A robotics laboratory needs a hydraulic lower-limb exoskeleton as a test bed for load carrying. The wearer stands in it in his own shoes, and it takes a heavy load past him into the floor. Researchers change gaits and controllers often. They want joint angles, joint forces and the push between wearer and machine measured, and the workings open to reach. An integrator sets up each machine for one laboratory and its wearer.

It works indoors under the laboratory's hoist. An existing pack, with filter and dump valve, supplies 210 bar, 18 l/min and 24 V at 2 A through a tether. Wearer and helper must each be able to stop the machine.

The maker is a machine builder with welding, printing, sheet-metal, turning, milling and grinding at hand, and suppliers for forgings, castings, mouldings, extrusions, textiles, electronics, plating and fluid power.

| Target or limit | Value |
|---|---|
| Volume | 2 a year |
| Built cost, without pack | €150,000 |
| Payload | 100 kg, up to 300 mm deep, on either leg; 1.2 g at a step |
| Wearer | 80 kg; hips up to 370 mm wide, shoes up to 115 mm |
| Wearer's joints | hip to knee 400 mm, knee to ankle 392 mm, ankle 103 mm above the shoe's underside |
| Second wearer | shin 15 mm longer |
| Mass, without pack | 120 kg at most |
| Width, standing upright | 1,000 mm at most |
| Movement | hip 70° forward, 20° back, 15° out; knee 90°; ankle 15° up, 30° down; toes 10° out |
| Sole flat on the floor | leg swung 10° inward or outward from the hip |
| Pace | one step in 2 s |
| Stop, lost supply or burst hose | legs lock under load, and can be let down without power |

The designer's answer:

### What one leg has to hold

I allow 100 kg for the machine, though its parts should come to about 86 kg, and put 100 kg on it. The load's back rest stands as close behind the wearer as the structure allows. A load 300 deep then has its centre 346 mm behind the hip axis and asks 100 × 9.81 × 0.346 = 339 Nm. The machine's own back adds about 65 Nm, so the hip holds about 405 Nm, or 485 Nm at 1.2 g.

Sideways, payload and back (about 122 kg) hang 260 mm inboard of the standing leg, and the lifted leg (about 32 kg) 520 mm. That is (122 × 0.26 + 32 × 0.52) × 9.81 × 1.2 = 570 Nm. The links must take this bending at every step.

### Legs beside the wearer, pivots behind him

Hips 370 wide need legs outside the body. Thigh planes 520 apart leave about 390 between the innermost parts at the hips.

The sideways hip pivot could sit straight behind each leg, but its drive would then have to hold the whole 570 Nm. Set 88 mm from the middle, it holds (122 × 0.088 + 32 × 0.348) × 9.81 × 1.2, about 260 Nm. A solid forked beam carries the leg from there.

Toe-out is left undriven, which saves two cylinders and their valves. The steel hip block turns on a 40 mm journal in two taper roller bearings with load centres 34 mm apart. The combined moment, √(570² + 485²) = 750 Nm, bends the journal with 120 MPa and puts 22 kN of radial load on a bearing rated at 71 kN static. Soft springs centre it.

### Cylinders on levers

A vane drive for 485 Nm at 210 bar needs 23 cm³ per radian. That means a vane about 20 high and 39 wide at 30 mm radius, inside the joint, and its edges leak, so a locked leg would sink. Cylinders lie along the links and seal with rings.

Bore 20 with a 12 mm rod pulls 4.2 kN and pushes 6.6 kN. The hip's lever is 88 mm upright, so that bore would give 371 Nm, too little. The hip therefore gets bore 24: 7.1 kN and 625 Nm. Worst cases over the travel are:

- **Hip:** the lever falls to 63 mm at 25° back (448 Nm) and 60 mm at 80° forward (425 Nm). Within the brief's movement the worst is 69 mm at 20° back (489 Nm).
- **Knee:** it pushes 333 Nm straight and 249 Nm at 100°. With 200 kg at 1.2 g acting 100 mm behind the knee it needs 235 Nm.
- **Ankle:** it pushes 375 Nm at 35° down. The same weight 150 mm ahead asks 353 Nm. Knee and ankle pass by only 6%, on distances I guessed; the gait's own must be worked out before their bores are set.
- **Abduction:** it pulls 347 Nm at 20° out, against 260 Nm.

The long hip rod is weak in compression. Treating the full 509 mm between pins as bare rod gives a buckling load of 8.1 kN, so its pushing line is relieved at 170 bar, 7.7 kN. The other lines are relieved at 250 bar, where the hip barrel's 2 mm wall sees 25 × 24 / (2 × 2) = 150 MPa.

The hip's push lies only 5% under the buckling load, where cylinder makers commonly ask for a factor of about 3.5. The same sum over 390, 356 and 343 mm gives the knee, ankle and abduction rods 1.8, 2.1 and 2.3 at their relief's 7.9 kN. Before release every cylinder needs a rod stout enough for that factor and a bore that still holds its joint's load, at the hip 485 Nm with a tenth to spare from 20° back to 70° forward. Wider bores will slow the rods.

Each servo valve passes 6.9 l/min, or 254 mm/s in the hip bore, and all rods are held to that. The knee's lever never exceeds 71 mm, so it turns at 206°/s or more.

### Joints that do not rock

Across a hip or knee, 570 Nm is a couple of about 14 kN on bearings whose load centres lie 42 mm apart. Plain bushes would carry it but need play, which a long leg multiplies at the foot. Each driven pivot has two taper roller bearings, 20 × 42 × 15, on a ground pin, preloaded by a shim. An encoder reads a magnet in the pin's end.

### Stepping in to the foot

A straight leg would stand 157 mm outside the middle of the sole. A crank under the knee brings the shank 42 mm inward and leaves 115 mm. The steel outrigger that reaches under the heel then sees 200 × 9.81 × 1.2 × 102 / (76 × 10² / 6) = 190 MPa beside its post, before the ankle's torque.

The foot must also roll. Springs that centre it would have to hold 200 × 9.81 × 0.115 = 226 Nm in every stance. I rest that moment on a steel ledge, and a soft pad holds the lifted foot against it. The price is that the foot rolls only one way, and only while it carries little load. A loaded sole on its edge can throw the wearer, so the roll axis must move under the middle of the shoe, free for 10° either way, with heel and forefoot both above it. The outrigger's strength, the foot's height and the balance on one leg then have to be worked out.

The crank carries one more row of threads than the shank uses, so the shank can be set 18 mm longer. It then loses its lowest screw.

### Locked when the oil stops

A servo valve's spool leaks, so each of the sixteen cylinder lines needs a seated valve. Sixteen solenoids at some 10 W would take 160 W, and the tether gives 48 W, of which the electrics already take about 25. I use valves that supply pressure holds open and that shut under 150 bar. Upright, the hip needs 405 / 0.088 / 339 = 13.6 MPa, 136 bar, so it still bears its load when they shut. At 80° forward it needs 200 bar, and a check valve in each servo valve's supply keeps the cylinder from emptying into the falling line.

Two stop buttons, one by the wearer's right hand and one on the controller's lid, open the pack's dump valve, so the legs lock. Burst valves sit in the cylinder ports. Each line's relief valve has a button that lets the joint down without power: 0.3 l/min is 15 mm/s on the hip's rod side, about 10°/s. A shut burst valve, though, cuts its cylinder off from button and relief, so each cylinder end needs both on its own side of that valve.

Putting all eight valves on the back would take six lines across each hip. With valves on the links, only pressure and return cross it. Two valves, one above the other on each thigh, reach about 390 mm from the middle.

### Making two a year

At this volume €150,000 leaves no room for casting patterns or dies. Links are milled from 7075 aluminium. A solid bar of 54 × 54 × 400, about the thigh's shaft, weighs 3.3 kg, against 9.2 kg in steel, which matters under a 120 kg limit. Hip blocks, roll posts and outriggers are steel, where the sections are small.

Cost also decides that one beam, arm, thigh and shank serve both sides; beam, thigh and shank have threads on both faces. Six of the eight cylinders share cap, piston and gland. Sheet pieces are laser-cut and, where needed, bent; pads and soles are cut from sheet. Valves, bearings, seals, sensors and fittings are bought.

### Where the wearer touches it

A force sensor sits behind the back plate, behind each shin cuff and in each foot. The foot's reads machine and heel together and misses the forefoot, so the push there needs a sensor under the shoe. Load cells on the rods give joint force. The shoe's heel stands on the outrigger and the forefoot on an aluminium plate, 130 wide, with straps over instep and heel. On the shin plate, a rubber layer stands higher than every screw, and unbroken foam covers it.

### Building and reaching it

The pelvis plate takes the spine first, then beams, hip blocks, thighs, cranks, shanks and ankles. Feet, valve blocks and cuffs come to the leg as units. The legs' cylinders follow, each on two removable pins, then rack, abduction cylinders, controller and back plate. Hoses loop outside the knees, with the bus cables tied to them. Of the electrics, only the controller and the wearer's stop button are boxed in.

### Check against the brief

| Target | Verdict |
|---|---|
| 2 a year | Met: no dedicated tooling |
| €150,000 | Not costed; parts to be priced before release; served by shared parts, milling and bought valves |
| 100 kg on one leg | Standing: met at the hip within the brief's movement, 489 Nm at worst against 405; not shown beyond it, where 425 Nm leaves 5% for seal friction and return pressure; to be worked out and tested. At 1.2 g: no margin within the brief's movement, 489 Nm at worst against 485, to be checked again with the new hip cylinder; missed beyond it, 448 and 425 Nm. Structure to be worked out for fatigue and proof-loaded |
| Wearer's size | Met: about 390 between the hip parts for 370, 130 over the foot plate for 115 |
| Joint distances | Met: 400, 392 and 103 |
| Longer shin | Length met within 3 mm: 18 mm; strength with one screw row fewer to be worked out |
| 120 kg | Met: parts about 86 kg, leaving 14 kg for oil and stouter cylinders within the 100 kg that the load sums allow; to be weighed |
| 1,000 mm wide | Met: about 880 over the hose loops |
| Movement | Met by 5° or more: hip 80° forward, 25° back, 20° out; knee 100°; ankle 20° up, 35° down; toes 15° out |
| Sole flat | Leg swung inward: met with the foot unloaded, 18.5°; missed under load, which rolls the sole onto its outer edge. Swung outward: missed, 1.5°: in a wide stance the sole stands on its inner edge |
| One step in 2 s | Joint speeds suffice with the present bores: 90° at the hip and back takes 90°/s against 144°/s, and a leg about 200 cm³ of the pack's 600. They must be worked out again for wider ones; gait to be tested |
| Lock and let down | Provided, and to be tested, except after a cylinder hose bursts: letting down is then missed until each cylinder has its own buttons |

Other trade-offs remain. The wearer must lean forward, about 11° at the hips, to bring the load over his soles. Turning the toes in is stiff beyond 5°. Locked legs cannot take a catching step, so the hoist's slack slings stay in the rack's eyes. Slings, hoist and eyes must be rated to catch 280 kg of machine, load and wearer, jerk included.

These changes are not yet in the model that follows. The cylinders, their lowering buttons, the foot's roll axis and the catching gear each hold up its release.

design.py (build123d, millimetres) builds the pieces and their assembly, and ends with product, the parts list, where each made piece names the folder of its shop programs. Its other words: bodies: what moves as one, the first standing still; joins: how the copies of a body hold; joints: a tree, each at 0 in the pose drawn; stops: copies that meet at the end of a range; loops: pins that close a linkage; cables: drawn only; order: each copy with the way it comes from, and how far; show: about six seconds of the product at work; bends: pressed aside as the other moves; carries: the load of its use; yearly: how many are made in a year; spec: the ratings, loads, sizes and flows of such a product; drives: what moves each axis; tools: tool points with their payload; balances: it walks, flies, swims or balances. Part 1 of 5:

FILE: design.py
"""Hydraulic lower-limb exoskeleton: two legs of six axes, four of them driven by cylinders, on a pelvis with back plate and load rack.

In every link's own frame x is sideways, y points backward and z up; its origin lies on the link's upper axis.
"""
import math
from collections import defaultdict
from itertools import accumulate

from build123d import *


# ---- Skeleton
ABD_X, ABD_Y, ABD_UP = 88, 205, 15  # abduction pivots: from the middle, behind and above the hip axis
HIP_X = 260  # thigh plane from the middle
THIGH, SHANK = 400, 392
CRANK = 42  # the shank plane lies so far inside the thigh plane
ROLL_DROP, ROLL_HEIGHT = 66, 72  # roll axis: under the ankle axis, above the floor
SPLAY, TOE_OUT = 1.5, 3  # the stance, degrees
RANGES = {"abduction": (-10, 20), "rotation": (-15, 15), "hip": (-25, 80), "knee": (0, 100), "ankle": (-35, 20), "roll": (SPLAY - 20, SPLAY)}  # from upright

# ---- Threads and holes
PITCH = {3: 0.5, 4: 0.7, 5: 0.8, 6: 1, 8: 1.25, 10: 1.5}
CLEAR = {3: 3.4, 4: 4.5, 5: 5.5, 6: 6.6, 8: 9}
FINE = 1  # pitch of the fine oil threads
DRILL_POINT = 140
DOWEL, DOWEL_TIGHT, DOWEL_SLIP = 6, 5.98, 6.02
BUSH_PRESS = 0.02  # a wrapped bush comes 0.03 to 0.06 over its size as well
EDGE, LEAD_IN = 1, 0.5
LAP_PLAY = 0.05  # a side, where a link is screwed into another's fork or socket
ROOT_R = 4  # at the root of each shoulder of thigh and shank that a step bends

# ---- Pivot of abduction, hip, knee and ankle
TONGUE, FORK, CHEEK = 30, 32, 17
CHEEK_FACE = FORK / 2 + CHEEK
BEARING_D, BEARING_OD, BEARING_W, BEARING_CUP = 20, 42, 15, 12  # seats for taper roller bearings 32004, face to face
CUP_BACK, SHIM = FORK / 2 + BEARING_W, 0.5  # the shim is picked to preload the pair
ABUTMENT, CAGE_ROOM, SHIELD_T = 36, 2, 0.3  # the caps press the cups outside 36 and leave room for the cages; sheet sealing rings close the bearings' inner sides
PIN_SEAT, PIN_PRESS, PIN_COLLAR, PIN_END, JOURNAL_FIT = 25, 0.07, 27, 31, 0.01  # journals are ground k5
PIN_SHOULDER = FORK / 2 - SHIELD_T
MAGNET_D, MAGNET_H, MAGNET_SEAT, MAGNET_SUNK = 6, 3, 6.1, 0.5  # a magnet stands clear of its steel shaft
CAP_D, CAP_T, CAP_RECESS_D, CAP_RECESS = 64, 5, 40, 1
CAP_SCREWS = [(x, y) for x in (-19, 19) for y in (-19, 19)]
ENCODER_D, ENCODER_H, ENCODER_FLANGE = 20, 2.5, 2
ENCODER_SCREWS = [(0, -15), (0, 15)]
BOSS_R, CHEEK_HALF, CHEEK_END = 45, 28, -85
HALF, TENON_TOP = 27, -35  # half the depth of thigh and shank; where a link starts under its axis
CHEEK_SCREWS = [(y, z) for y in (-14, 14) for z in (-50, -72)]
CHEEK_DOWELS = [(0, -44), (0, -77)]

# ---- Cylinders: z runs from the base pin to the rod pin
BORE, ROD, BARREL_OD, HEAD_D = 20, 12, 25, 30
HIP_BORE, HIP_BARREL_OD = 24, 28  # the hip carries the load on its pulling stroke: its barrel is 3 stouter than the others, and its heads, sockets and seals are 4 larger
BORES, BARREL_ODS = {"long": HIP_BORE, "medium": BORE, "short": BORE}, {"long": HIP_BARREL_OD, "medium": BARREL_OD, "short": BARREL_OD}
BAR, LOCK_BAR = 210, 150  # supply pressure, and the supply pressure under which the holding valves shut
RELIEF_BAR, HIP_RELIEF_BAR = 250, 170  # relief of every work line, and of the one that pushes the hip
SLOT, EAR_R, PIN_HOLE, PIN_D, PIN_HEX, PIN_HEAD = 13, 12, 8.02, 7.96, 13, 4  # clevis and its pin
EYE_W, EYE_R, EYE_TOP, EYE_BUSH = 12.8, 11, 22, 10
BASE_FLOOR, BASE_PORT, STUD = 49, 37, 10
SOCKET, SOCKET_THREAD, BARREL_THREAD, BARREL_NOSE = 18, 15, 24, 22.7  # the barrel screws into base cap and gland until it butts on their floors
SEAT_D, SEAT_L, MOUTH_D, MOUTH_L = 24.8, 6, 24.9, 7  # the barrel's seat for an O-ring, and the socket's mouth round it
SEAT_BEVEL = 0.5  # leads from the seat to the barrel's outside
BARREL_RING, GROOVE_D, GROOVE_W, GROOVE_AT = (24.5, 1.5), 27.1, 2, 3.5  # the O-ring, and its groove so far inside the mouth: 23 % squeeze
BORE_LEAD, ROD_LEAD, LEAD_L = 21.1, 10.6, 2  # cones that lead the piston seal into the bore and the U-cup onto the rod
PORT, PORT_FLAT, PORT_FLAT_L, PORT_DEPTH = 8, 13, 15, 7.5  # ports M8 x 1
GLAND_L, GLAND_PORT, GLAND_ROOM, SEAL_FLOOR, SEAL_HEEL, SEAL_OD = 47, 24, 29, 31.5, 37, 20  # housing for a U-cup 12 x 20 x 5
NUT_THREAD, NUT_HEX, NUT_HEAD, WIPER_OD, WIPER_PRESS, WIPER_H = 22, 24, 4, 18, 0.08, 3
PISTON_L, PISTON_GROOVE_D, PISTON_GROOVE_W = 22, 15.1, 2.2  # groove to ISO 7425-1
SPANNER_HOLES, SPANNER_D, SPANNER_DEPTH = [(-6.5, 0), (6.5, 0)], 2.5, 4  # a pin spanner in the piston and a spanner on the load cell tighten both ends of the rod to 15 N m; the base eye takes 20 N m
ROD_THREAD = 10
SQUEEZE, LIP = 0.3, 0.5  # piston seal and U-cup are drawn as sold, so far into bore and rod
ROD_END_H, CELL_D, CELL_H, CELL_BOSS = 36, 20, 14, 14
ROD_SHOULDER = ROD_END_H + CELL_H + CELL_BOSS  # from the rod pin
CHAMBER = {"long": 186, "medium": 131, "short": 98}  # floor to floor: the piston bottoms before a joint passes its wearer's limit
ROD_LENGTH = {"long": 212, "short": 147}  # shoulder to shoulder
HOSE, FEED, MAINS, BUS, WIRE, TWIN = 6.5, 8, 11, 4, 2.5, 2  # outside diameters; the hoses are DN3, DN5 and DN6
ELBOW_RISE, ELBOW_REACH, STRAIGHT_REACH, NIPPLE_REACH, FITTING_BORE = 12, 56, 50, 46, 4
BANJO_D, BANJO_H, BANJO_HEAD, BANJO_GRIP = 14, 17, 4, 5.5  # an elbow is a banjo: it is set to its angle, and only its hollow bolt turns; the bolt's length in the port
INSERT_D, INSERT_L, INSERT_BORE, INSERT_PRESS = 4.5, 8, 2.4, 0.02  # valve inserts: a check valve under each servo valve, a burst valve in each cylinder port's hollow bolt
SLANT, SLANT_RISE, SLANT_REACH = 55, 22, 42
ADAPTER_THREAD, ADAPTER_PITCH, ADAPTER_HEX, SWIVEL_LOW, ADAPTER_TOP = 12, 1.5, 4, 6, 12  # a slanted hose end sits with its swivel nut on a stud adapter, 24 degree cone to ISO 8434-1

# ---- Pins of the cylinders, (y, z) in their links
HIP_ROD_PIN, HIP_BASE_PIN = (-85, 55), (-110, -20)  # on the hip block; from the knee axis
KNEE_BASE_PIN, KNEE_ROD_PIN = (54, -60), (50, -50)  # on the thigh; on the crank
ANKLE_BASE_PIN, ANKLE_ROD_PIN = (-66, -106), (-85, -26)  # on the shank; on the ankle fork
ABD_BASE_PIN, ABD_ROD_PIN = (44, 358), (82, 58)  # (x, z) on the spine and on the beam
ABD_PLANE = -CHEEK_FACE - FORK / 2

# ---- Pelvis
BEAM_R, BEAM_HALF, BEAM_THROAT, ARM_W = 50, 40, 44, 50
BEAM_L = HIP_X - ABD_X
ARM_SCREWS = [(x, z) for x in (-14, 14) for z in (-26, 26)]
ARM_DOWELS = [(0, -12), (0, 12)]
LUG_W, LUG_FOOT = 28, 12
LUG_SCREWS = [(x, z) for x in (-7.5, 7.5) for z in (0, 11, 22)]
LUG_DOWEL = (0, 5.5)
PELVIS_R, PELVIS_TOP = 36, 66
SPINE_FOOT, SPINE_HALF, SPINE_T, SPINE_WAIST, SPINE_TOP = 34, 25, 50, 128, 500
SPINE_FRONT = -TONGUE / 2 - SPINE_T
SPINE_SCREWS = [(x, z) for x in (-20, 20) for z in (-20, 50)]
SPINE_DOWELS = [(0, -20), (0, 50)]
SENSOR_SUNK = 7  # heads of the back sensor's screws
CLAMP, CLAMP_Z, CLAMP_HOSE_X = (74, 18, 20), 5, 14  # holds the tether to the back of the pelvis plate
CLAMP_SCREWS, TETHER_D = [(x, CLAMP_Z) for x in (-27, 27)], 6
CLAMP_RIBS, CLAMP_RIB_W, CLAMP_SQUEEZE = (-6, 0, 6), 2.5, 0.8  # ribs across its grooves: the screws draw it up so far on the lines before it seats

# ---- Hip rotation: heights above the hip axis
BLOCK_W, BLOCK_TOP = 62, 68
HOUSING_D, HOUSING_LOW, HOUSING_TOP, LID_T, LID_SPIGOT = 90, 69, 118, 5.5, 3
JOURNAL_D, JOURNAL_R, COLLAR_D = 40, 1, 48  # the hip block's journal, ground k5, and its fillet: 590 N m on one leg bend it with 94 MPa
TAPER_OD, TAPER_T, TAPER_CUP, TAPER_LIP, TAPER_LIP_H = 68, 19, 14.5, 61, 4  # seats for bearings 32008, back to back on a shoulder of the housing
CONE_SEAT = HOUSING_LOW + 1
CUP_LOW = CONE_SEAT + TAPER_T  # back of the lower cup
CUP_HIGH = CUP_LOW + TAPER_LIP_H
PLATE_SEAT, END_PLATE_D, END_PLATE_T = CUP_HIGH + TAPER_T, 50, 5  # an end plate on a picked shim preloads the pair
END_SCREWS = [(12 * math.cos(math.radians(a)), 12 * math.sin(math.radians(a))) for a in (90, 210, 330)]
LID_SCREWS = [(x, y) for x in (-27.5, 27.5) for y in (-27.5, 27.5)]
TAIL_W, TAIL_LOW, TAIL_END, TAIL_R = 16, 46, 78, 6  # the hip block's tail lies between two springs, in a cage under the hip arm
SPRING_R, SPRING_W, SPRING_WALL = 52, 16, 53  # a spring's middle radius and width; degrees from the cage's middle to its end walls
SPRINGS = {"Inner spring": (-1, 20, 0.7), "Stance buffer": (1, 15, -4.5), "Outer spring": (1, 8, 2)}  # outboard or inboard, height, and preload or gap; the outer spring lies on the buffer
CAGE_LOW, CAGE_FLOOR, CAGE_BORE, CAGE_POCKET, CAGE_TIP, CAGE_END = 39, 45, 86, 123, (57, 36), 112
CAGE_STEP = (28, 43)  # y and z of a step under its tips, which lets the hip's cheeks slide on
CAGE_SCREWS, CAGE_DOWELS = [(-12, 103), (12, 103)], [(-16, 90), (16, 90)]
STOP_BOX_X, STOP_BOX_Y, STOP_BOX_LOW, STOP_BOX_EAR = (-32, 27), (123, 161), 5, (10, 5)  # the wearer's stop button, under the right hip arm by his hand
STOP_BOX_SCREWS = [*[(x, STOP_BOX_Y[0] - STOP_BOX_EAR[0] / 2) for x in (-15, 15)], (0, STOP_BOX_Y[1] + STOP_BOX_EAR[0] / 2)]  # a key reaches the rear one between the beam's screws

# ---- Thigh, crank and shank
THIGH_W, THIGH_SLIM, THIGH_STEP, SHOULDER = 54, 46, -232, 50
THIGH_POCKETS = [(-167, 72), (-290, 96)]  # middle and length
NOSE, HEEL, STOP_PAD = -80, -50, (12, 12, 3)
THROAT, THROAT_R = -32, 5.5  # centre and radius of the hollow between the heel of the nose and the boss of the knee
GUSSET_T = 13.5
GUSSET_PINS = [(-62, -4), (-66, -36)]
SHANK_W, SHANK_TOP, SHANK_WEB, SHANK_SOCKET, SHANK_EARS = 48, -146, -16, -244, 40
CRANK_END, CRANK_BEND = -237, -87
LAP_Y, LAP_ROWS, LAP_USED = 5.5, [-157 - 18 * k for k in range(5)], (0, 1, 3, 4)  # the shank is set longer by one row
LAP_OUTBOARD = 2  # outboard, only the rows above the feed fittings have screws
ANKLE_TONGUE, ANKLE_SHOULDER = 22, 54
SHANK_WINDOW = (12, -303, -266)  # through the shank from front to back: half its width, and its ends

# ---- Ankle and foot
ANKLE_W, ANKLE_R, ANKLE_LOW, CORE_W, CORE_HALF, CORE_DROP, POST_ROOM = 78, 38, -60, 22, 22, 12, 38
ROLL_D, ROLL_FLAT, ROLL_BUSH_OD, ROLL_BUSH_L, ROLL_FLANGE = 12, 5, 14, 9, 1
ROLL_PAD, ROLL_PAD_X, ROLL_PAD_PRESS = (16, 42, 25), 23, 2.5  # a soft pad between the post's table and the fork's outer shoulder, and its preload in the upright leg
POST_W, POST_IN, POST_OUT, POST_FENCE, ROLL_ENCODER_H = 26, 23.1, 38, 2, 6
TABLE_W, TABLE_LOW, TABLE_TOP = 62, -20, ANKLE_LOW + ROLL_DROP + ROLL_PAD_PRESS - ROLL_PAD[2]
LEDGE_X, KEY_HOLE = -17, 9  # the fork's core swings over the table, between the post's ledge and the pad; a key reaches its set screw from below
POST_SCREWS = [(0, y) for y in (-30, -13, 13, 30)]
TREAD_TOP = 35 - ROLL_HEIGHT
FOOT_TOP = TREAD_TOP  # the outrigger lies flush in the foot plate, and the shoe's heel stands on it
OUTRIGGER_T, OUTRIGGER_LIP, TREAD_W, TREAD_FRONT = 10, 19, 90, -88
FOOT_X, FOOT_W, FOOT_TOE, FOOT_HEEL, FOOT_R, SOLE_T = 115, 130, -175, 85, 32, 4
ROCKER_Y, ROCKER_R, ROCKER_ANGLE = -95, 140, 17
SENSOR_D, SENSOR_H, SENSOR_Y = 70, 16, -25
SENSOR_SCREWS = [(x, y) for x in (-17.5, 17.5) for y in (-17.5, 17.5)]
WEB_T, WEB_W, TAB = 1.5, 38, 10  # webbing, and its length beyond a screw
WASHERS = {4: (4.3, 12, 1), 5: (5.3, 15, 1), 6: (6.4, 18, 1.6)}  # ISO 7093, at every screw on webbing and on the tether's clamp
ARCH_SCREW, ARCH_RISE, ARCH_R = (-70, -52), 104, 55  # instep strap: (y, z) of its screws in both sides of the foot plate, and its height over them
HEEL_SCREW, HEEL_RISE, HEEL_LEAN, HEEL_W = (46, -55), 90, 30, 20  # heel strap, likewise, and its lean in degrees

# ---- Shin cuff: x points from the shank to the wearer
CUFF_Z, CUFF_X, CUFF_T, CUFF_H, CUFF_FRONT, CUFF_BACK = -272, 60, 6, 128, -27, 58
CUFF_FLANGE, KEY_NOTCH = 11, 10  # notches in plate and pad let a key through to the shank's lowest screws
CUFF_FEET = [(y, z) for y in (-21, 21) for z in (-11, 11)]
CUFF_SCREWS = [(y, z) for y in (-9, 9) for z in (-14, 14)]
STRAP_Z, LINK_W, LINK_SCREW_Y, CALF_SCREW_Y, CALF_X, CALF_Y, CALF_R = 33, 22, -16, 40, 162, 76, 48
SHIN_X, SHIN_Y, SHIN_W, SHIN_H, SHIN_T, SHIN_FOLD, SHIN_ANGLE, SHIN_R, SHIN_HOLES = 103, -54, 68, 134, 2, 14, 25, 3, 26
CUFF_PAD, SHIN_UNDERLAY, SHIN_PAD, SHIN_PAD_R = 5, 5, 5, 6  # a firm underlay stands higher than every screw in the shin plate, and unbroken foam lies over it
DOME_NUT = (7, 3.2, 6.6, 8, 4.8)  # DIN 1587 M4: hexagon and its height, dome and its height, thread

# ---- Valve blocks: x from the link's face to the valve's, oil galleries along z
BLOCK_X, BLOCK_HALF, BLOCK_PORTED = 56, 30, 48  # a block is deeper on a side that has work ports
PORT_CIRCLE, VALVE_PORT = 6.1, 3.8  # valve face to ISO 10372-01-01-0-92
VALVE_SCREWS = [(y, z) for y in (-13.1, 13.1) for z in (-11.9, 11.9)]
VALVE_PIN, VALVE_PIN_HOLE, VALVE_PIN_DEPTH = (9.9, 4.8), 2.5, 3  # that face's hole G, for the valve's locating pin
VALVE_BODY, VALVE_CAP, VALVE_STEP = (36, 40, 22), (18.5, 34, 20), 20.5
VALVE_NULLS, VALVE_NULL_D = [(-6, 10), (6, 10)], 4.5  # two bright screws in the front of the torque motor's cap
GALLERIES, GALLERY_D, MAIN_PORT, MAIN_DEPTH, MAIN_STUD = [(40, PORT_CIRCLE), (18, -PORT_CIRCLE)], 5, 10, 10, 8  # pressure, return
WORK_PORTS, WORK_DEPTH = {-1: (27, 45), 1: (11, 29)}, 9.5  # x of lines A and B, at the front and at the back
HOLD_Y, HOLD_MOUTH, HOLD_PILOT, HOLD_PORT = 33, 34.5, 18.5, -22  # each line has a holding valve along z; its cavity's mouth, its pilot and the hose port, from the servo valve's middle
HOLD_CAVITY = 14, 19, [(11.5, 20, 44), (9.5, 45.5, 51)]  # fine thread, depth of its core, and reamed lands (diameter, from, to): it steps down behind each port, so that no O-ring crosses a hole
RELIEF_CAVITY = 12, 39, [(8.5, 40, 46)]  # likewise; each line's relief valve lies between its hose port and the return
CAVITY_THREAD_L, CAVITY_LEAD, CAVITY_CONE = 8, 1, 60  # a cone leads into each land
NOSE_D, NOSE_DEPTH, RELIEF_INLET = 7.5, 59, 6  # the passage at a holding valve's nose, and from there to the relief valve's
DRILLING_PLUG, DRILLING_PLUG_DEPTH, PLUG_SUNK = 5, 5.5, (9, 3)  # cross drillings are plugged M5; a plug beside a servo valve or against a link is sunk
THIGH_VALVES, SHANK_VALVES, PELVIS_VALVES = [(-VALVE_STEP, -1), (VALVE_STEP, 1)], [(0, -1)], [(-35, 1), (35, 1)]  # z, and the side of its ports
LONG_BLOCK, SHORT_BLOCK, MANIFOLD = (-VALVE_STEP - HOLD_MOUTH, VALVE_STEP + HOLD_MOUTH), (-40, HOLD_MOUTH), tuple(z + math.copysign(HOLD_MOUTH, z) for z, _ in PELVIS_VALVES)
LONG_SCREWS, SHORT_SCREWS, MANIFOLD_SCREWS = ([(y, z) for y in (-20, 20) for z in rows] for rows in ((-48, 48), (-34, 25), (-62, 62)))
INLETS = [(x, z) for (x, _), z in zip(GALLERIES, (50, -50))]  # of pressure and return, in the manifold's underside
THIGH_BLOCK_Z, SHANK_BLOCK_Z, SHANK_CLIP = -167, -274, (10, -326)

# ---- Boards
NODE, NODE_Z, PELVIS_NODE_Z, BOARD_T, SPACER = (44, 60), -200, 98, 1.6, 4
NODE_HOLES = [(x, y) for x in (-18, 18) for y in (-26, 26)]
NODE_PLUGS = {"bus in": (-17.5, 13), "bus out": (-17.5, 0), "bus spur": (-17.5, -13), "cell 1": (17.5, 16), "encoder 1": (17.5, 5), "encoder 2": (17.5, -5), "cell 2": (17.5, -16), "valve 1": (0, 25.5), "valve 2": (0, -25.5)}
CONTROLLER, CONTROLLER_Y = (104, 84), -26
CONTROLLER_HOLES = [(x, y) for x in (-47, 47) for y in (-37, 37)]
CONTROLLER_PLUGS = {"supply": (0, -35), "stop back": (0, 35), "stop wearer": (30, 35), "reset": (-30, 35), "bus left": (-30, -35), "bus right": (30, -35), "bus pelvis": (-45, -14), "bus back": (45, -14), "encoder left": (-45, 8), "encoder right": (45, 8)}
PLUG_H = 7

# ---- Back: heights above the abduction pivots
BACK_Z, BACK_T, BACK_SENSOR_Z = 318, 3, 300
BACK_FOLDS = [(31, 40), (52, -25)]  # the middle channel
BACK_EDGE = [(124, -171, 24), (112, -60, 42), (62, 75, 68), (62, 165, 30)]
BACK_WINDOWS = [[(70, -104), (113, -96), (113, -48), (70, -56)], [(70, -34), (111, -24), (109, 14), (70, 4)], [(72, 34), (105, 42), (90, 112), (72, 112)]]
BACK_HOLES = [(136, -100), (137, -55), (134, -12), (127, 35), (117, 78), (104, 120)]
BACK_SLOTS = [(96, -140, 120), (112, -128, 120), (66, -152, 90)]
FLANK_X, FLANK_SLOTS = 41.5, [(44, 50), (-137, 20), (-162, 20)]  # in the channel's flanks: middle and length
BAND_SCREW, BAND_W = (64, 132), 36  # webbing across the top of the plate
BUCKLE, BUCKLE_AT = (78, 57, 10), 0.84  # side-release adjuster, so far along a shoulder strap
HARNESS_W, HARNESS_T, HARNESS_TOP, HARNESS_LOW, BELT_TOP = 50, 3, (72, 166), (130, -160), (92, -180)
BAR_L, BAR_T, BAR_H = 140, 25, 64  # load rack
RACK_T, RACK_BACK, RACK_POST, RACK_TIP = 10, -TONGUE / 2, 16, 131  # the load's back rest lies on the spine, as near to the hips as it can
BARS = [(RACK_BACK, 175), (RACK_BACK - BAR_T, SPINE_TOP - BAR_H / 2), (RACK_TIP - BAR_T, 120)]  # y of the front and z: on the spine, let into its top, and under the shelf
BAR_SCREWS = [(x, z) for x in (-13, 13) for z in (-18, 18)]
BAR_END_Z, LIFTING_EYE, LIFTING_EYE_D = (-10, 10), (-70, 478), 22  # the eyes lie as far forward as the back plate lets them
SHELF_Z, SHELF_T, SHELF_W, SHELF_R, SHELF_RISE = 262, 6, 280, 8, 238
SHELF_TIP = RACK_BACK + SHELF_T + 200  # the middle of a load 300 deep lies well on the shelf
SHELF_SCREWS_Y, SHELF_SCREWS_Z, REST_W = (40, 110), (320, 420), 184
CASE, CASE_Z, CASE_WALL, CASE_BOSS = (128, 160, 66), 75, 3, 8  # controller case, on the rear bar
CASE_SCREWS = [(x, y) for x in (-57, 57) for y in (-73, 73)]
BAR_FEET = [(x, z) for x in (-35, 35) for z in (-15, 15)]
CASE_FEET = [(x, z + BARS[2][1] - CASE_Z) for x, z in BAR_FEET]
STOP_AT, STOP_HOLE, SOCKET_OUT, GROMMET_AT, GROMMET_HOLE = (0, 45), 22.3, 40, (-30, 46), 20  # the helper's stop button in the lid; (y, z) of the grommets in the sides
RESET_AT, RESET_HOLE = (-44, 45), 12.2  # the reset button, beside it
PAYLOAD = 100  # kg


# ======== Modelling helpers
SIDE, FRONT, PLAN = Plane.YZ, Plane.XZ, Plane.XY  # sketches in (y, z), (x, z) and (x, y); FRONT's normal is -y
CUT, KEEP = Mode.SUBTRACT, Mode.INTERSECT
LOW = (Align.CENTER, Align.CENTER, Align.MIN)


def outline(*corners):
    """A face inside the tangents to circles (u, v, r), given anticlockwise; r is negative at a hollow corner, and left out at a sharp one."""
    circles = [(Vector(c[0], c[1]), c[2] if len(c) > 2 else 0) for c in corners]
    pairs = list(zip(circles, circles[1:] + circles[:1]))
    ways = [math.atan2((b - a).Y, (b - a).X) + math.asin((ra - rb) / (b - a).length) for (a, ra), (b, rb) in pairs]
    touch = lambda centre, r, way: centre + Vector(math.sin(way), -math.cos(way)) * r
    edges = []
    for k, ((a, ra), (b, rb)) in enumerate(pairs):
        if ra:
            turn = math.copysign((math.copysign(1, ra) * (ways[k] - ways[k - 1])) % math.tau, ra)
            edges.append(Edge.make_three_point_arc(*(touch(a, ra, ways[k - 1] + turn * f) for f in (0, 0.5, 1))))
        edges.append(Edge.make_line(touch(a, ra, ways[k]), touch(b, rb, ways[k])))
    return Face(Wire(edges))


def oblong(u0, u1, v0, v1, r=0):
    (u0, u1), (v0, v1) = sorted((u0, u1)), sorted((v0, v1))
    return outline((u0 + r, v0 + r, r), (u1 - r, v0 + r, r), (u1 - r, v1 - r, r), (u0 + r, v1 - r, r))


def disc(d, at=(0, 0)):
    return Face(Wire.make_circle(d / 2, Plane((*at, 0))))


def hexagon(across):
    return outline(*[(across / math.sqrt(3) * math.cos(math.radians(a)), across / math.sqrt(3) * math.sin(math.radians(a))) for a in range(0, 360, 60)])


def mirrored(half):
    """The corners of an outline that is symmetric about v, from those of its right half."""
    return [*half, *[(-c[0], *c[1:]) for c in reversed(half) if c[0]]]


def prism(sketch, plane, start, end, mode=Mode.ADD):
    """Extrudes a sketch between two heights over its plane."""
    extrude(sketch.moved(plane.offset(start).location), end - start, dir=plane.z_dir, mode=mode)


def relieve(sketch, plane, half, root=0):
    """Thins the part to twice half where the sketch lies; root: the radius at the foot of the shoulders."""
    for side in (-1, 1):
        way = plane.z_dir * side
        room = Solid.extrude(sketch.moved(plane.offset(side * half).location), way * (100 - half))
        add(room.fillet(root, room.faces().sort_by(Axis(plane.origin, way))[0].edges()) if root else room, mode=CUT)


def turned(*points, at=Location(), mode=Mode.ADD):
    """Revolves a profile of (diameter, z) about z."""
    section = Face(Wire.make_polygon([(d / 2, 0, z) for d, z in points])).moved(at)
    revolve(section, Axis(at.position, Plane(at).z_dir), mode=mode)


def entries(plane, height, points, way=1):
    """Places on a plane at a height, with z pointing out of the part: along the plane's normal, or against it if way is -1."""
    return [Plane(plane.from_local_coords((*p, height)), plane.x_dir, plane.z_dir * way).location for p in points]


def holes(places, *profile):
    """Holes of a profile of (diameter, depth)."""
    tool = Solid.revolve(Face(Wire.make_polygon([(0, 0, 0), *[(d / 2, 0, -z) for d, z in profile], (0, 0, -profile[-1][1])])), 360, Axis.Z)
    add([tool.moved(at) for at in places], mode=CUT)


def drill(places, d, depth, point=False):
    holes(places, (d, 0), (d, depth), *[(0, depth + d / 2 / math.tan(math.radians(DRILL_POINT / 2)))] * point)


def tap(places, m, depth, pitch=None):
    """Blind tapped holes; the drill runs two pitches further."""
    pitch = pitch or PITCH[m]
    core = round(m - pitch + 0.01, 1)
    drill(places, m, depth)
    drill(places, core, depth + 2 * pitch, point=True)


def seat(places, d, depth):
    """Through bores with a lead-in at both ends."""
    holes(places, (d + 2 * LEAD_IN, 0), (d, LEAD_IN), (d, depth - LEAD_IN), (d + 2 * LEAD_IN, depth))


def countersink(places, m, depth):
    """Holes for ISO 10642 screws."""
    holes(places, (2.24 * m, 0), (CLEAR[m], (2.24 * m - CLEAR[m]) / 2), (CLEAR[m], depth))


def break_rims(part, axis, both=True):
    ends = part.faces().sort_by(axis)
    chamfer([e for face in (ends[-1], ends[0])[:1 + both] for e in face.outer_wire().edges()], EDGE)


def k_factor(radius, t):
    return 0.38 if radius <= t else 0.43 if radius <= 3 * t else 0.5


def allowance(angle, radius, t):
    return math.radians(abs(angle)) * (radius + k_factor(radius, t) * t)


def panels(bends, t, side=1):
    """Where the flat's plane lies after each of the bends (x, angle, inner radius) on one side of x = 0."""
    at, found = Location(), [Location()]
    for x, angle, radius in sorted((b for b in bends if b[0] * side > 0), key=lambda b: abs(b[0])):
        half, z = side * allowance(angle, radius, t) / 2, t + radius if angle > 0 else -radius
        at = at * Pos(x - half, 0, z) * Rot(0, -side * angle, 0) * Pos(-x - half, 0, -z)
        found.append(at)
    return found


def fold(blank, t, bends):
    """A sheet piece from its blank and its bends, which run along y."""
    solids = []
    for side in (1, -1):
        own = sorted((b for b in bends if b[0] * side > 0), key=lambda b: abs(b[0]))
        start = 0
        for at, (x, angle, radius) in zip(panels(bends, t, side), [*own, (side * 2000, 0, 0)]):
            half = side * allowance(angle, radius, t) / 2
            flat = blank.intersect(oblong(start, x - half, -1000, 1000))
            for face in flat.faces() if flat else []:
                panel = Solid.extrude(face, (0, 0, t))
                solids.append(panel.moved(at))
                for end in (f for f in panel.faces() if angle and abs(f.center().X - x + half) < 1e-6):
                    solids.append(Solid.revolve(end, abs(angle), Axis((x - half, 0, t + radius if angle > 0 else -radius), (0, -side * angle, 0))).moved(at))
            start = x + half
    with BuildPart() as sheet:
        add(solids)
    return sheet.part


def developed(path, t=WEB_T):
    """Length and bends of a strap whose underside follows corners (u, v, inner radius); a left turn folds up."""
    points = [Vector(*p[:2]) for p in path]
    length, bends = 0, []
    for a, b, c, corner in zip(points, points[1:], points[2:], path[1:]):
        angle = math.degrees(math.atan2((b - a).cross(c - b).Z, (b - a).dot(c - b)))
        setback = (corner[2] + t * (angle > 0)) * math.tan(math.radians(abs(angle) / 2))
        zone = allowance(angle, corner[2], t)
        bends.append((length + (b - a).length - setback + zone / 2, angle, corner[2]))
        length += (b - a).length - 2 * setback + zone
    return length + (points[-1] - points[-2]).length, bends


def strap_start(path):
    """Lays a folded strap on its path, in that path's plane."""
    way = (Vector(*path[1][:2]) - Vector(*path[0][:2])).normalized()
    return Plane((*path[0][:2], 0), way, (-way.Y, way.X, 0)).location


def pierced(blank, d, points):
    return blank.cut(*[disc(d, p) for p in points]).face()


def handed(part, side):
    return part if side > 0 else mirror(part, Plane.YZ)


# ======== Pivots
def make_pivot_pin(tongue=TONGUE):
    with BuildPart() as pin:
        d, journal, end, shoulder = PIN_SEAT + PIN_PRESS, BEARING_D + JOURNAL_FIT, PIN_END, PIN_SHOULDER
        turned((0, -end), (journal - 1, -end), (journal, LEAD_IN - end), (journal, -shoulder), (d - 1, -shoulder), (d, LEAD_IN - shoulder), (d, tongue / 2), (PIN_COLLAR, tongue / 2),
               (PIN_COLLAR, shoulder), (journal, shoulder), (journal, end - LEAD_IN), (journal - 1, end), (0, end))
        drill(entries(PLAN, end, [(0, 0)]), MAGNET_SEAT, MAGNET_SUNK)
    return pin.part


def make_ankle_pin():
    return make_pivot_pin(ANKLE_TONGUE)


def cap_outside(reach):
    """Profile of a bearing cap whose spigot presses a cup; z = 0 lies on the cheek."""
    spigot = BEARING_OD - 0.05
    return [(spigot - 1, reach), (spigot, reach + LEAD_IN), (spigot, 0), (CAP_D, 0), (CAP_D, CAP_T - EDGE), (CAP_D - 2 * EDGE, CAP_T)]


def make_encoder_cap():
    with BuildPart() as cap:
        reach, floor = CUP_BACK - CHEEK_FACE, CAP_T - CAP_RECESS
        turned((ENCODER_D + 0.2, reach + CAGE_ROOM), (ABUTMENT, reach + CAGE_ROOM), (ABUTMENT, reach), *cap_outside(reach), (CAP_RECESS_D, CAP_T), (CAP_RECESS_D, floor), (ENCODER_D + 0.2, floor))
        drill(entries(PLAN, CAP_T, CAP_SCREWS), CLEAR[4], CAP_T)
        drill(entries(PLAN, floor, ENCODER_SCREWS), 3, floor - reach)  # M3
    return cap.part


def make_blind_cap():
    with BuildPart() as cap:
        reach = CUP_BACK + SHIM - CHEEK_FACE
        turned((0, reach + CAGE_ROOM), (ABUTMENT, reach + CAGE_ROOM), (ABUTMENT, reach), *cap_outside(reach), (0, CAP_T))
        drill(entries(PLAN, CAP_T, CAP_SCREWS), CLEAR[4], CAP_T)
    return cap.part


def make_joint_cheek():
    with BuildPart() as cheek:
        prism(outline(*mirrored([(CHEEK_HALF - 6, CHEEK_END + 6, 6), (CHEEK_HALF + 20, -46, -20), (0, 0, BOSS_R)])), SIDE, -CHEEK / 2, CHEEK / 2)
        break_rims(cheek, Axis.X)
        seat(entries(SIDE, CHEEK / 2, [(0, 0)]), BEARING_OD, CHEEK)
        drill(entries(SIDE, CHEEK / 2, CAP_SCREWS), 4, CHEEK)  # M4
        drill(entries(SIDE, CHEEK / 2, CHEEK_SCREWS), CLEAR[8], CHEEK)
        drill(entries(SIDE, CHEEK / 2, CHEEK_DOWELS), DOWEL_SLIP, CHEEK)
    return cheek.part


def tenon_holes():
    drill(entries(SIDE, FORK / 2, CHEEK_SCREWS), 8, FORK)  # M8
    drill(entries(SIDE, FORK / 2, CHEEK_DOWELS), DOWEL_TIGHT, FORK)


# ======== Pelvis
def make_pelvis_plate():
    with BuildPart() as plate:
        prism(outline(*mirrored([(ABD_X, 0, PELVIS_R), (SPINE_FOOT + 12, PELVIS_R + 12, -12), (SPINE_FOOT - 8, PELVIS_TOP - 8, 8)])), FRONT, -TONGUE / 2, TONGUE / 2)
        break_rims(plate, Axis.Y)
        seat(entries(FRONT, TONGUE / 2, [(-ABD_X, 0), (ABD_X, 0)]), PIN_SEAT, TONGUE)
        drill(entries(FRONT, TONGUE / 2, SPINE_SCREWS), 8, TONGUE)  # M8
        drill(entries(FRONT, TONGUE / 2, SPINE_DOWELS), DOWEL_TIGHT, TONGUE)
        tap(entries(FRONT, -TONGUE / 2, CLAMP_SCREWS, -1), 6, 14)
    return plate.part


def make_tether_clamp():
    """Its front lies on the pelvis plate, at y = 0; two hoses and a cable run down its grooves, where ribs bite into their covers."""
    width, depth, height = CLAMP
    with BuildPart() as clamp:
        prism(oblong(-width / 2, width / 2, 0, depth, 2), PLAN, CLAMP_Z - height / 2, CLAMP_Z + height / 2)
        for x, d in ((-CLAMP_HOSE_X, MAINS), (0, TETHER_D), (CLAMP_HOSE_X, MAINS)):
            groove = lambda size: outline((x, -size, size / 2), (x, size / 2, size / 2))
            prism(groove(d), PLAN, CLAMP_Z - height, CLAMP_Z + height, CUT)
            for z in CLAMP_RIBS:
                prism(oblong(x - d / 2 - 1, x + d / 2 + 1, 0, d + 1).cut(groove(d - CLAMP_SQUEEZE)).face(), PLAN, CLAMP_Z + z - CLAMP_RIB_W / 2, CLAMP_Z + z + CLAMP_RIB_W / 2)
        drill(entries(FRONT, 0, CLAMP_SCREWS), CLEAR[6], depth)
    return clamp.part


def shifted(points, u, v=0):
    return [(p[0] + u, p[1] + v) for p in points]


def blind_dowels(places, depth):
    drill(places, DOWEL_TIGHT, depth)
    drill(places, DOWEL - 0.2, depth + 0.6, point=True)


def make_hip_beam():
    """Forked at both ends, and solid between them to carry the load's pitching moment."""
    with BuildPart() as beam:
        end = BEAM_L + ARM_W / 2 - 6
        prism(outline((0, 0, BEAM_R), (38, -BEAM_HALF - 20, -20), (end, 6 - BEAM_HALF, 6), (end, BEAM_HALF - 6, 6), (38, BEAM_HALF + 20, -20)), FRONT, -CHEEK_FACE, CHEEK_FACE)
        break_rims(beam, Axis.Y)
        prism(oblong(-2 * BEAM_R, BEAM_THROAT, -FORK / 2, FORK / 2, 9.5), PLAN, -BEAM_R, BEAM_R, CUT)  # room for the pelvis plate
        prism(oblong(BEAM_L - ARM_W / 2, BEAM_L + ARM_W, -FORK / 2 - LAP_PLAY, FORK / 2 + LAP_PLAY), PLAN, -BEAM_R, BEAM_R, CUT)  # takes the hip arm
        seat(entries(FRONT, CHEEK_FACE, [(0, 0)]), BEARING_OD, 2 * CHEEK_FACE)
        drill(entries(FRONT, CHEEK_FACE, shifted(ARM_SCREWS, BEAM_L)), CLEAR[8], 2 * CHEEK_FACE)
        drill(entries(FRONT, CHEEK_FACE, shifted(ARM_DOWELS, BEAM_L)), DOWEL_SLIP, 2 * CHEEK_FACE)
        for side in (-1, 1):  # one beam serves both legs
            tap(entries(FRONT, side * CHEEK_FACE, CAP_SCREWS, side), 4, 10)
            tap(entries(FRONT, side * CHEEK_FACE, shifted(LUG_SCREWS, ABD_ROD_PIN[0]), side), 6, 15)
            blind_dowels(entries(FRONT, side * CHEEK_FACE, shifted([LUG_DOWEL], ABD_ROD_PIN[0]), side), 11)
    return beam.part


def make_abduction_lug():
    """Its back lies on the beam, at y = 0."""
    with BuildPart() as lug:
        z = ABD_ROD_PIN[1]
        prism(outline((4 - LUG_W / 2, -6, 4), (LUG_W / 2 - 4, -6, 4), (0, z, LUG_W / 2)), FRONT, 0, FORK)
        prism(oblong(-LUG_W, LUG_W, -20, z - 28), FRONT, LUG_FOOT, FORK, CUT)
        prism(oblong(-LUG_W, LUG_W, z - 15, z + 20), FRONT, (FORK - SLOT) / 2, (FORK + SLOT) / 2, CUT)
        drill(entries(FRONT, FORK, [(0, z)]), PIN_HOLE, FORK)
        drill(entries(FRONT, LUG_FOOT, LUG_SCREWS), CLEAR[6], LUG_FOOT)
        drill(entries(FRONT, LUG_FOOT, [LUG_DOWEL]), DOWEL_SLIP, LUG_FOOT)
    return lug.part


def make_spine():
    with BuildPart() as spine:
        (x, z), front, back = ABD_BASE_PIN, -SPINE_FRONT, TONGUE / 2
        prism(outline(*mirrored([(SPINE_FOOT - 8, 8 - PELVIS_R, 8), (SPINE_FOOT - 10, SPINE_WAIST - 6, 10), (SPINE_HALF + 10, SPINE_WAIST + 14, -10), (SPINE_HALF + 10, z - EAR_R - 10, -10), (x, z, EAR_R),
                                 (SPINE_HALF + 10, z + EAR_R + 10, -10), (SPINE_HALF - 8, SPINE_TOP - 8, 8)])), FRONT, back, front)
        for side in (-1, 1):
            prism(oblong(side * SPINE_HALF, side * 80, z - 30, z + 30), FRONT, back, CHEEK_FACE, CUT)
            prism(oblong(side * (x - 15), side * 80, z - 30, z + 30), FRONT, -ABD_PLANE - SLOT / 2, -ABD_PLANE + SLOT / 2, CUT)
        drill(entries(FRONT, front, [(-x, z), (x, z)]), PIN_HOLE, FORK)
        drill(entries(FRONT, front, SPINE_SCREWS), CLEAR[8], SPINE_T)
        drill(entries(FRONT, front, SPINE_DOWELS), DOWEL_SLIP, SPINE_T)
        tap(entries(FRONT, front, [(v, u + PELVIS_NODE_Z) for u, v in NODE_HOLES]), 3, 8)
        holes(entries(FRONT, back, shifted(SENSOR_SCREWS, 0, BACK_SENSOR_Z), -1), (11, 0), (11, SENSOR_SUNK), (CLEAR[6], SENSOR_SUNK), (CLEAR[6], SPINE_T))
        prism(oblong(BARS[1][0], 0, BARS[1][1] - BAR_H / 2 - 0.5, SPINE_TOP), SIDE, -SPINE_HALF, SPINE_HALF, CUT)  # takes the upper bar
        for y, height in BARS[:2]:
            tap(entries(FRONT, -y, shifted(BAR_SCREWS, 0, height), -1), 8, 18)
    return spine.part


def polar(r, angle):
    """(x, y) of a point so many degrees from +y toward +x."""
    return r * math.sin(math.radians(angle)), r * math.cos(math.radians(angle))


def make_hip_arm():
    """Reaches from the beam's fork to the housing of the hip rotation."""
    with BuildPart() as arm:
        front, back, low, r = ABD_Y - FORK / 2, ABD_Y + FORK / 2, ABD_UP - BEAM_HALF, HOUSING_D / 2
        prism(outline((60, HOUSING_LOW), (front - 12, HOUSING_LOW - 12, -12), (front, low), (back, low), (back - 30, HOUSING_TOP - 30, 30), (60, HOUSING_TOP)), SIDE, -ARM_W / 2, ARM_W / 2)
        prism(outline(*mirrored([(0, 0, r), (ARM_W / 2 + 15, 45, -15), (ARM_W / 2, 60)])), PLAN, HOUSING_LOW, HOUSING_TOP)
        for height, way, depth in ((HOUSING_TOP, 1, HOUSING_TOP - CUP_HIGH), (HOUSING_LOW, -1, CUP_LOW - HOUSING_LOW)):
            holes(entries(PLAN, height, [(0, 0)], way), (TAPER_OD + 2 * LEAD_IN, 0), (TAPER_OD, LEAD_IN), (TAPER_OD, depth))
        drill(entries(PLAN, CUP_HIGH, [(0, 0)]), TAPER_LIP, TAPER_LIP_H)
        tap(entries(PLAN, HOUSING_LOW, CAGE_SCREWS, -1), 8, 18)
        blind_dowels(entries(PLAN, HOUSING_LOW, CAGE_DOWELS, -1), 11)
        tap(entries(PLAN, HOUSING_LOW, STOP_BOX_SCREWS, -1), 4, 9)  # one arm serves both legs
        tap(entries(PLAN, HOUSING_TOP, LID_SCREWS), 4, 9)
        drill(entries(FRONT, -front, shifted(ARM_SCREWS, 0, ABD_UP)), 8, FORK)  # M8
        drill(entries(FRONT, -front, shifted(ARM_DOWELS, 0, ABD_UP)), DOWEL_TIGHT, FORK)
    return arm.part


def make_spring_cage():
    """Holds the two springs and the buffer; the sides of its window stop the hip block's tail."""
    swing, corner = RANGES["rotation"][1], 6.2
    flank = lambda inset, y: tuple(Vector(TAIL_W / 2 - inset, y).rotate(Axis.Z, -swing))[:2]
    with BuildSketch() as pocket:
        Circle(CAGE_POCKET / 2)
        add(outline(*mirrored([(0, 0), polar(2 * CAGE_POCKET, SPRING_WALL)])), mode=KEEP)
        fillet(pocket.vertices().group_by(Axis.X)[0] + pocket.vertices().group_by(Axis.X)[-1], corner)
    with BuildPart() as cage:
        prism(outline(*mirrored([(0, 0), (*CAGE_TIP, 6), (ARM_W / 2 - 6, CAGE_END - 6, 6)])), PLAN, CAGE_LOW, HOUSING_LOW)
        prism(disc(CAGE_BORE), PLAN, CAGE_LOW, HOUSING_LOW, CUT)
        prism(pocket.face(), PLAN, CAGE_FLOOR, HOUSING_LOW, CUT)
        prism(outline(*mirrored([flank(0, CAGE_BORE / 2), (*flank(corner, TAIL_END - 2), corner)])), PLAN, CAGE_FLOOR, HOUSING_LOW, CUT)
        prism(oblong(-CAGE_POCKET, CAGE_POCKET, 0, CAGE_STEP[0]), PLAN, CAGE_LOW, CAGE_STEP[1], CUT)
        drill(entries(PLAN, HOUSING_LOW, CAGE_SCREWS), CLEAR[8], HOUSING_LOW - CAGE_LOW)
        drill(entries(PLAN, HOUSING_LOW, CAGE_DOWELS), DOWEL_SLIP, HOUSING_LOW - CAGE_LOW)
    return cage.part


def make_end_plate():
    with BuildPart() as plate:
        turned((0, 0), (END_PLATE_D, 0), (END_PLATE_D, END_PLATE_T - LEAD_IN), (END_PLATE_D - 2 * LEAD_IN, END_PLATE_T), (0, END_PLATE_T))
        countersink(entries(PLAN, END_PLATE_T, END_SCREWS), 6, END_PLATE_T)
        drill(entries(PLAN, END_PLATE_T, [(0, 0)]), MAGNET_SEAT, MAGNET_SUNK)
    return plate.part


def make_housing_lid():
    """Closes the housing and holds the encoder; it carries no load."""
    with BuildPart() as lid:
        reach, spigot = -LID_SPIGOT, TAPER_OD - 0.15
        turned((ENCODER_D + 0.2, 0.5), (TAPER_LIP, 0.5), (TAPER_LIP, reach), (spigot - 1, reach), (spigot, reach + LEAD_IN), (spigot, 0), (HOUSING_D, 0), (HOUSING_D, LID_T - EDGE), (HOUSING_D - 2 * EDGE, LID_T), (ENCODER_D + 0.2, LID_T))
        countersink(entries(PLAN, LID_T, LID_SCREWS), 4, LID_T)
        drill(entries(PLAN, LID_T, ENCODER_SCREWS), 3, LID_T)  # M3
    return lid.part


def make_hip_block(stock=0):
    """Tongue of the hip, lever of its cylinder, journal of the rotation and tail for its springs, in one piece of steel; stock: left on the journal for grinding."""
    with BuildPart() as block:
        (y, z), d, collar, top, r = HIP_ROD_PIN, JOURNAL_D + JOURNAL_FIT + 2 * stock, CONE_SEAT - SHIELD_T, PLATE_SEAT - SHIM, 9.5
        prism(outline((y, z, BLOCK_TOP - z), (-42, 22, -10), (0, 0, HALF), (HALF + r, TAIL_LOW - r, -r), (TAIL_END, TAIL_LOW), (TAIL_END, BLOCK_TOP)), SIDE, -BLOCK_W / 2, BLOCK_W / 2)
        prism(outline(*mirrored([(BLOCK_W / 2, 2 * y), (BLOCK_W / 2, HALF), (TAIL_W / 2 + r, HALF + r, -r), (TAIL_W / 2 - TAIL_R, TAIL_END - TAIL_R, TAIL_R)])), PLAN, -BOSS_R, BLOCK_TOP, KEEP)
        relieve(disc(2 * BOSS_R + 4), SIDE, TONGUE / 2)
        turned((0, BLOCK_TOP), (COLLAR_D, BLOCK_TOP), (COLLAR_D, collar), (d, collar), (d, top - EDGE - stock), (d - 2 * (EDGE + stock), top), (0, top))
        fillet(block.edges().filter_by_position(Axis.Z, collar - 0.01, collar + 0.01).sort_by(SortBy.LENGTH)[0], JOURNAL_R)
        prism(oblong(-SLOT / 2, SLOT / 2, y - 30, y + 18, 6.2), PLAN, 0, BLOCK_TOP, CUT)
        seat(entries(SIDE, TONGUE / 2, [(0, 0)]), PIN_SEAT, TONGUE)
        drill(entries(SIDE, BLOCK_W / 2, [HIP_ROD_PIN]), PIN_HOLE, BLOCK_W)
        tap(entries(PLAN, top, END_SCREWS), 6, 13)
    return block.part

# ======== Leg
def make_thigh():
    with BuildPart() as thigh:
        knee = -THIGH
        heel = -HALF - STOP_PAD[2]
        prism(outline((4 - HALF, TENON_TOP - 4, 4), (-HALF - 10, knee + 38, -10), (NOSE + 8, knee + 14, 8), (NOSE + 8, knee + HEEL + 8, 8), (heel - 1, knee + HEEL + 1, 1), (heel + THROAT_R, knee + THROAT, -THROAT_R), (0, knee, HALF),
                      (HALF + 10, CHEEK_END, -10), (*KNEE_BASE_PIN, EAR_R), (HALF - 1, TENON_TOP - 4, 4)), SIDE, -THIGH_W / 2, THIGH_W / 2)
        relieve(oblong(-100, 100, 0, CHEEK_END - ROOT_R), SIDE, FORK / 2, ROOT_R)
        relieve(oblong(-100, 100, THIGH_STEP, knee - 60), SIDE, THIGH_SLIM / 2, ROOT_R)
        relieve(oblong(-100, 100, knee + SHOULDER, knee - 60), SIDE, TONGUE / 2, ROOT_R)
        relieve(outline((-HALF, knee + SHOULDER), (-100, knee + SHOULDER), (-100, knee - 60), (HALF, knee - 60), (HALF, knee - HALF), (0, knee, -HALF)), SIDE, SLOT / 2, ROOT_R)  # the nose, for the gussets
        prism(oblong(KNEE_BASE_PIN[0] - 15, 100, 0, -100), SIDE, -SLOT / 2, SLOT / 2, CUT)
        for middle, length in THIGH_POCKETS:
            prism(oblong(-15, 15, middle - length / 2, middle + length / 2, 9.5), FRONT, -HALF, -6, CUT)
        tenon_holes()
        seat(entries(SIDE, TONGUE / 2, [(0, knee)]), PIN_SEAT, TONGUE)
        drill(entries(SIDE, FORK / 2, [KNEE_BASE_PIN, *shifted(GUSSET_PINS, 0, knee)]), PIN_HOLE, FORK)
        for side in (-1, 1):  # one thigh serves both legs
            tap(entries(SIDE, side * THIGH_W / 2, shifted(LONG_SCREWS, 0, THIGH_BLOCK_Z), side), 5, 13)
        tap(entries(FRONT, HALF, shifted(NODE_HOLES, 0, NODE_Z)), 3, 8)
    return thigh.part


def make_knee_gusset():
    with BuildPart() as gusset:
        back = -BOSS_R - 3
        prism(outline((back - 8, 2, 8), (*HIP_BASE_PIN, EAR_R), (-70, HEEL + 10, 10), (back - 8, HEEL + 8, 8)), SIDE, -GUSSET_T / 2, GUSSET_T / 2)
        break_rims(gusset, Axis.X)
        drill(entries(SIDE, GUSSET_T / 2, [HIP_BASE_PIN, *GUSSET_PINS]), PIN_HOLE, GUSSET_T)
    return gusset.part


def make_knee_crank(side):
    """Steps the leg inward under the knee, and carries the lever of the knee cylinder."""
    with BuildPart() as crank:
        w, bend = FORK / 2, CRANK_BEND
        prism(outline((-w, TENON_TOP), (-w - 10, bend, -10), (10 - w - CRANK, bend - CRANK - 8, 10), (-w - CRANK, CRANK_END), (w - CRANK, CRANK_END), (w - CRANK + 10, bend - CRANK - 16, -10), (w - 10, bend - 8, 10), (w, TENON_TOP)), FRONT, -80, 80)
        prism(outline((-HALF, TENON_TOP), (20 - HALF, CHEEK_END, 20), (SHANK_WEB - 20, -118, -20), (SHANK_WEB, CRANK_END), (HALF, CRANK_END), (HALF + 10, -80, -10), (*KNEE_ROD_PIN, EAR_R), (HALF, TENON_TOP)), SIDE, -80, 80, KEEP)
        prism(oblong(KNEE_ROD_PIN[0] - 15, 100, 0, -100), SIDE, -SLOT / 2, SLOT / 2, CUT)
        tenon_holes()
        drill(entries(SIDE, w, [KNEE_ROD_PIN]), PIN_HOLE, FORK)
        drill(entries(SIDE, w - CRANK, [(LAP_Y, z) for z in LAP_ROWS]), 8, FORK)  # M8
    return handed(crank.part, side)


def make_knee_crank_left():
    return make_knee_crank(1)


def make_knee_crank_right():
    return make_knee_crank(-1)


def make_shank():
    with BuildPart() as shank:
        (y, z), ankle = ANKLE_BASE_PIN, -SHANK
        prism(outline((HALF - 4, SHANK_TOP - 4, 4), (-18, SHANK_TOP + 10, -10), (-34, z + EAR_R - 6, 6), (y, z, EAR_R), (-53, z - EAR_R - 6, -6), (-37, -150, 10), (-HALF - 20, -205, -20), (0, ankle, HALF)), SIDE, -SHANK_W / 2, SHANK_W / 2)
        relieve(oblong(-100, -HALF, 0, -220), SIDE, SHANK_EARS / 2)
        relieve(oblong(-50, 50, ankle + ANKLE_SHOULDER, ankle - 60), SIDE, ANKLE_TONGUE / 2, ROOT_R)
        prism(oblong(-100, y + 14, 0, -130), SIDE, -SLOT / 2, SLOT / 2, CUT)
        prism(oblong(-FORK / 2 - LAP_PLAY, FORK / 2 + LAP_PLAY, SHANK_SOCKET, -100, 6.5), FRONT, -HALF, -SHANK_WEB, CUT)  # takes the crank
        prism(oblong(-SHANK_WINDOW[0], *SHANK_WINDOW, 6.5), FRONT, -HALF, HALF, CUT)
        seat(entries(SIDE, ANKLE_TONGUE / 2, [(0, ankle)]), PIN_SEAT, ANKLE_TONGUE)
        drill(entries(SIDE, SHANK_W / 2, [ANKLE_BASE_PIN]), PIN_HOLE, SHANK_W)
        drill(entries(SIDE, SHANK_W / 2, [(LAP_Y, LAP_ROWS[k]) for k in LAP_USED]), CLEAR[8], SHANK_W)
        for side in (-1, 1):  # one shank serves both legs
            tap(entries(SIDE, side * SHANK_W / 2, shifted(SHORT_SCREWS, 0, SHANK_BLOCK_Z) + shifted(CUFF_FEET, 0, CUFF_Z) + [SHANK_CLIP], side), 5, 13)
    return shank.part


def make_ankle_fork():
    with BuildPart() as fork:
        (y, z), low, gap = ANKLE_ROD_PIN, -ROLL_DROP - CORE_DROP, ANKLE_TONGUE / 2 + 1
        prism(outline((0, 0, ANKLE_R), (-60, 10, -20), (y, z, 13), (-44, ANKLE_LOW + 10, 10), (-CORE_HALF, ANKLE_LOW), (-CORE_HALF, low), (CORE_HALF, low), (CORE_HALF + 12, -48, -12)), SIDE, -ANKLE_W / 2, ANKLE_W / 2)
        relieve(oblong(-100, 100, ANKLE_LOW, low), SIDE, CORE_W / 2)
        prism(oblong(-gap, gap, y + 13, 60, 9.5), PLAN, -HALF - 4, 50, CUT)  # room for the shank
        prism(oblong(-SLOT / 2, SLOT / 2, y - 30, y + 21, 6.2), PLAN, ANKLE_LOW, 0, CUT)
        prism(oblong(-POST_ROOM / 2, POST_ROOM / 2, -CORE_HALF, -100, 6), PLAN, low, POST_W / 2 - ROLL_DROP + 3, CUT)  # room for the roll post
        for side in (-1, 1):
            holes(entries(SIDE, side * ANKLE_W / 2, [(0, 0)], side), (CAP_D + 1, 0), (CAP_D + 1, ANKLE_W / 2 - CHEEK_FACE))
            tap(entries(SIDE, side * CHEEK_FACE, CAP_SCREWS, side), 4, 10)
        seat(entries(SIDE, CHEEK_FACE, [(0, 0)]), BEARING_OD, 2 * CHEEK_FACE)
        drill(entries(SIDE, ANKLE_W / 2, [ANKLE_ROD_PIN]), PIN_HOLE, ANKLE_W)
        holes(entries(FRONT, -CORE_HALF, [(0, -ROLL_DROP)], -1), (ROLL_D + 2 * LEAD_IN, 0), (ROLL_D, LEAD_IN), (ROLL_D, 2 * CORE_HALF))
        drill(entries(PLAN, low, [(0, 0)], -1), 6, CORE_DROP)  # M6, locks the roll pin
    return fork.part


def make_roll_pin():
    with BuildPart() as pin:
        d, end = ROLL_D - 0.04, CORE_HALF + ROLL_BUSH_L
        turned((0, -POST_OUT), (d - 1, -POST_OUT), (d, LEAD_IN - POST_OUT), (d, end - LEAD_IN), (d - 1, end), (0, end))
        drill(entries(PLAN, end, [(0, 0)]), MAGNET_SEAT, MAGNET_SUNK)
        prism(oblong(-ROLL_D, ROLL_D, -6, 6), SIDE, ROLL_FLAT, ROLL_D, CUT)  # flat for the set screw
    return pin.part


def make_roll_post():
    """Two ears for the roll pin. Inboard, at -x, a ledge carries the fork's shoulder when the sole lies flat; outboard lie the pad's table, and horns that end the roll."""
    r, x, ear = 3.2, TABLE_W / 2, POST_W / 2

    def flank(swing):
        """Half the outline, up to where the fork's shoulder lies after a swing toward it."""
        shoulder = lambda x, over=0: (ANKLE_LOW + ROLL_DROP + over - x * math.sin(math.radians(swing))) / math.cos(math.radians(swing))
        return [(ear, TREAD_TOP), (ear + 9.5, TABLE_LOW - 9.5, -9.5), (x, TABLE_LOW), (x, shoulder(x)), (ear + r, shoulder(ear + r, r), -r)]

    with BuildPart() as post:
        outward, inward = RANGES["roll"]
        prism(outline(*flank(-outward), (0, 0, ear), *[(-c[0], *c[1:]) for c in reversed(flank(inward))]), FRONT, -POST_OUT, POST_OUT)
        prism(oblong(LEDGE_X, TABLE_W, -POST_IN, POST_IN, r), PLAN, TABLE_TOP, POST_W, CUT)
        seat(entries(FRONT, POST_OUT, [(0, 0)]), ROLL_BUSH_OD - BUSH_PRESS, 2 * POST_OUT)
        tap(entries(PLAN, TREAD_TOP, POST_SCREWS, -1), 8, 12)
        drill(entries(PLAN, TREAD_TOP, [(0, 0)], -1), KEY_HOLE, TABLE_TOP - TREAD_TOP)
    return post.part


def tread(gap=0, outer=OUTRIGGER_LIP):
    """Plan of the left outrigger, grown by a gap."""
    near, far = TREAD_W / 2 - FOOT_X, -TREAD_W / 2 - FOOT_X
    return outline((outer, -POST_OUT - gap), (outer, POST_OUT + gap), (far + 8, POST_OUT - 8, 8 + gap), (far + 8, TREAD_FRONT + 8, 8 + gap), (near - 8, TREAD_FRONT + 8, 8 + gap), (near + 10, -POST_OUT - 10, gap - 10))


def make_outrigger(side):
    """Its neck carries the leg's load and the ankle's torque, with 280 MPa at most, and has no notch; the post stands against a fence at its free end."""
    with BuildPart() as plate:
        prism(tread(), PLAN, TREAD_TOP - OUTRIGGER_T, TREAD_TOP)
        prism(oblong(POST_W / 2 + 0.05, OUTRIGGER_LIP, -POST_OUT, POST_OUT), PLAN, TREAD_TOP, TREAD_TOP + POST_FENCE)
        drill(entries(PLAN, TREAD_TOP, POST_SCREWS), CLEAR[8], OUTRIGGER_T)
        countersink(entries(PLAN, TREAD_TOP, shifted(SENSOR_SCREWS, -FOOT_X, SENSOR_Y)), 6, OUTRIGGER_T)
    return handed(plate.part, side)


def make_outrigger_left():
    return make_outrigger(1)


def make_outrigger_right():
    return make_outrigger(-1)


def make_foot_plate(side):
    with BuildPart() as plate:
        low, floor = SOLE_T - ROLL_HEIGHT, TREAD_TOP - OUTRIGGER_T - SENSOR_H
        prism(oblong(-FOOT_X - FOOT_W / 2, -FOOT_X + FOOT_W / 2, FOOT_TOE, FOOT_HEEL, FOOT_R), PLAN, low, FOOT_TOP)
        prism(tread(2, 0), PLAN, TREAD_TOP - OUTRIGGER_T - 1, FOOT_TOP, CUT)
        break_rims(plate, Axis.Z, both=False)
        slope = math.radians(ROCKER_ANGLE)
        toe = (ROCKER_Y - ROCKER_R * math.sin(slope) - 60 * math.cos(slope), low + ROCKER_R * (1 - math.cos(slope)) + 60 * math.sin(slope))
        prism(outline(toe, (ROCKER_Y, low + ROCKER_R, ROCKER_R), (100, low), (100, 0), (toe[0], 0)), SIDE, -200, 0, KEEP)
        prism(disc(SENSOR_D + 4, (-FOOT_X, SENSOR_Y)), PLAN, floor, FOOT_TOP, CUT)
        prism(oblong(-FOOT_X, 0, SENSOR_Y - 6, SENSOR_Y + 6), PLAN, TREAD_TOP - OUTRIGGER_T - 8, FOOT_TOP, CUT)  # way for the sensor's cable
        countersink(entries(PLAN, low, shifted(SENSOR_SCREWS, -FOOT_X, SENSOR_Y), -1), 6, floor - low)
        for way in (-1, 1):
            tap(entries(SIDE, way * FOOT_W / 2 - FOOT_X, [ARCH_SCREW, HEEL_SCREW], way), 4, 11)
    return handed(plate.part, side)
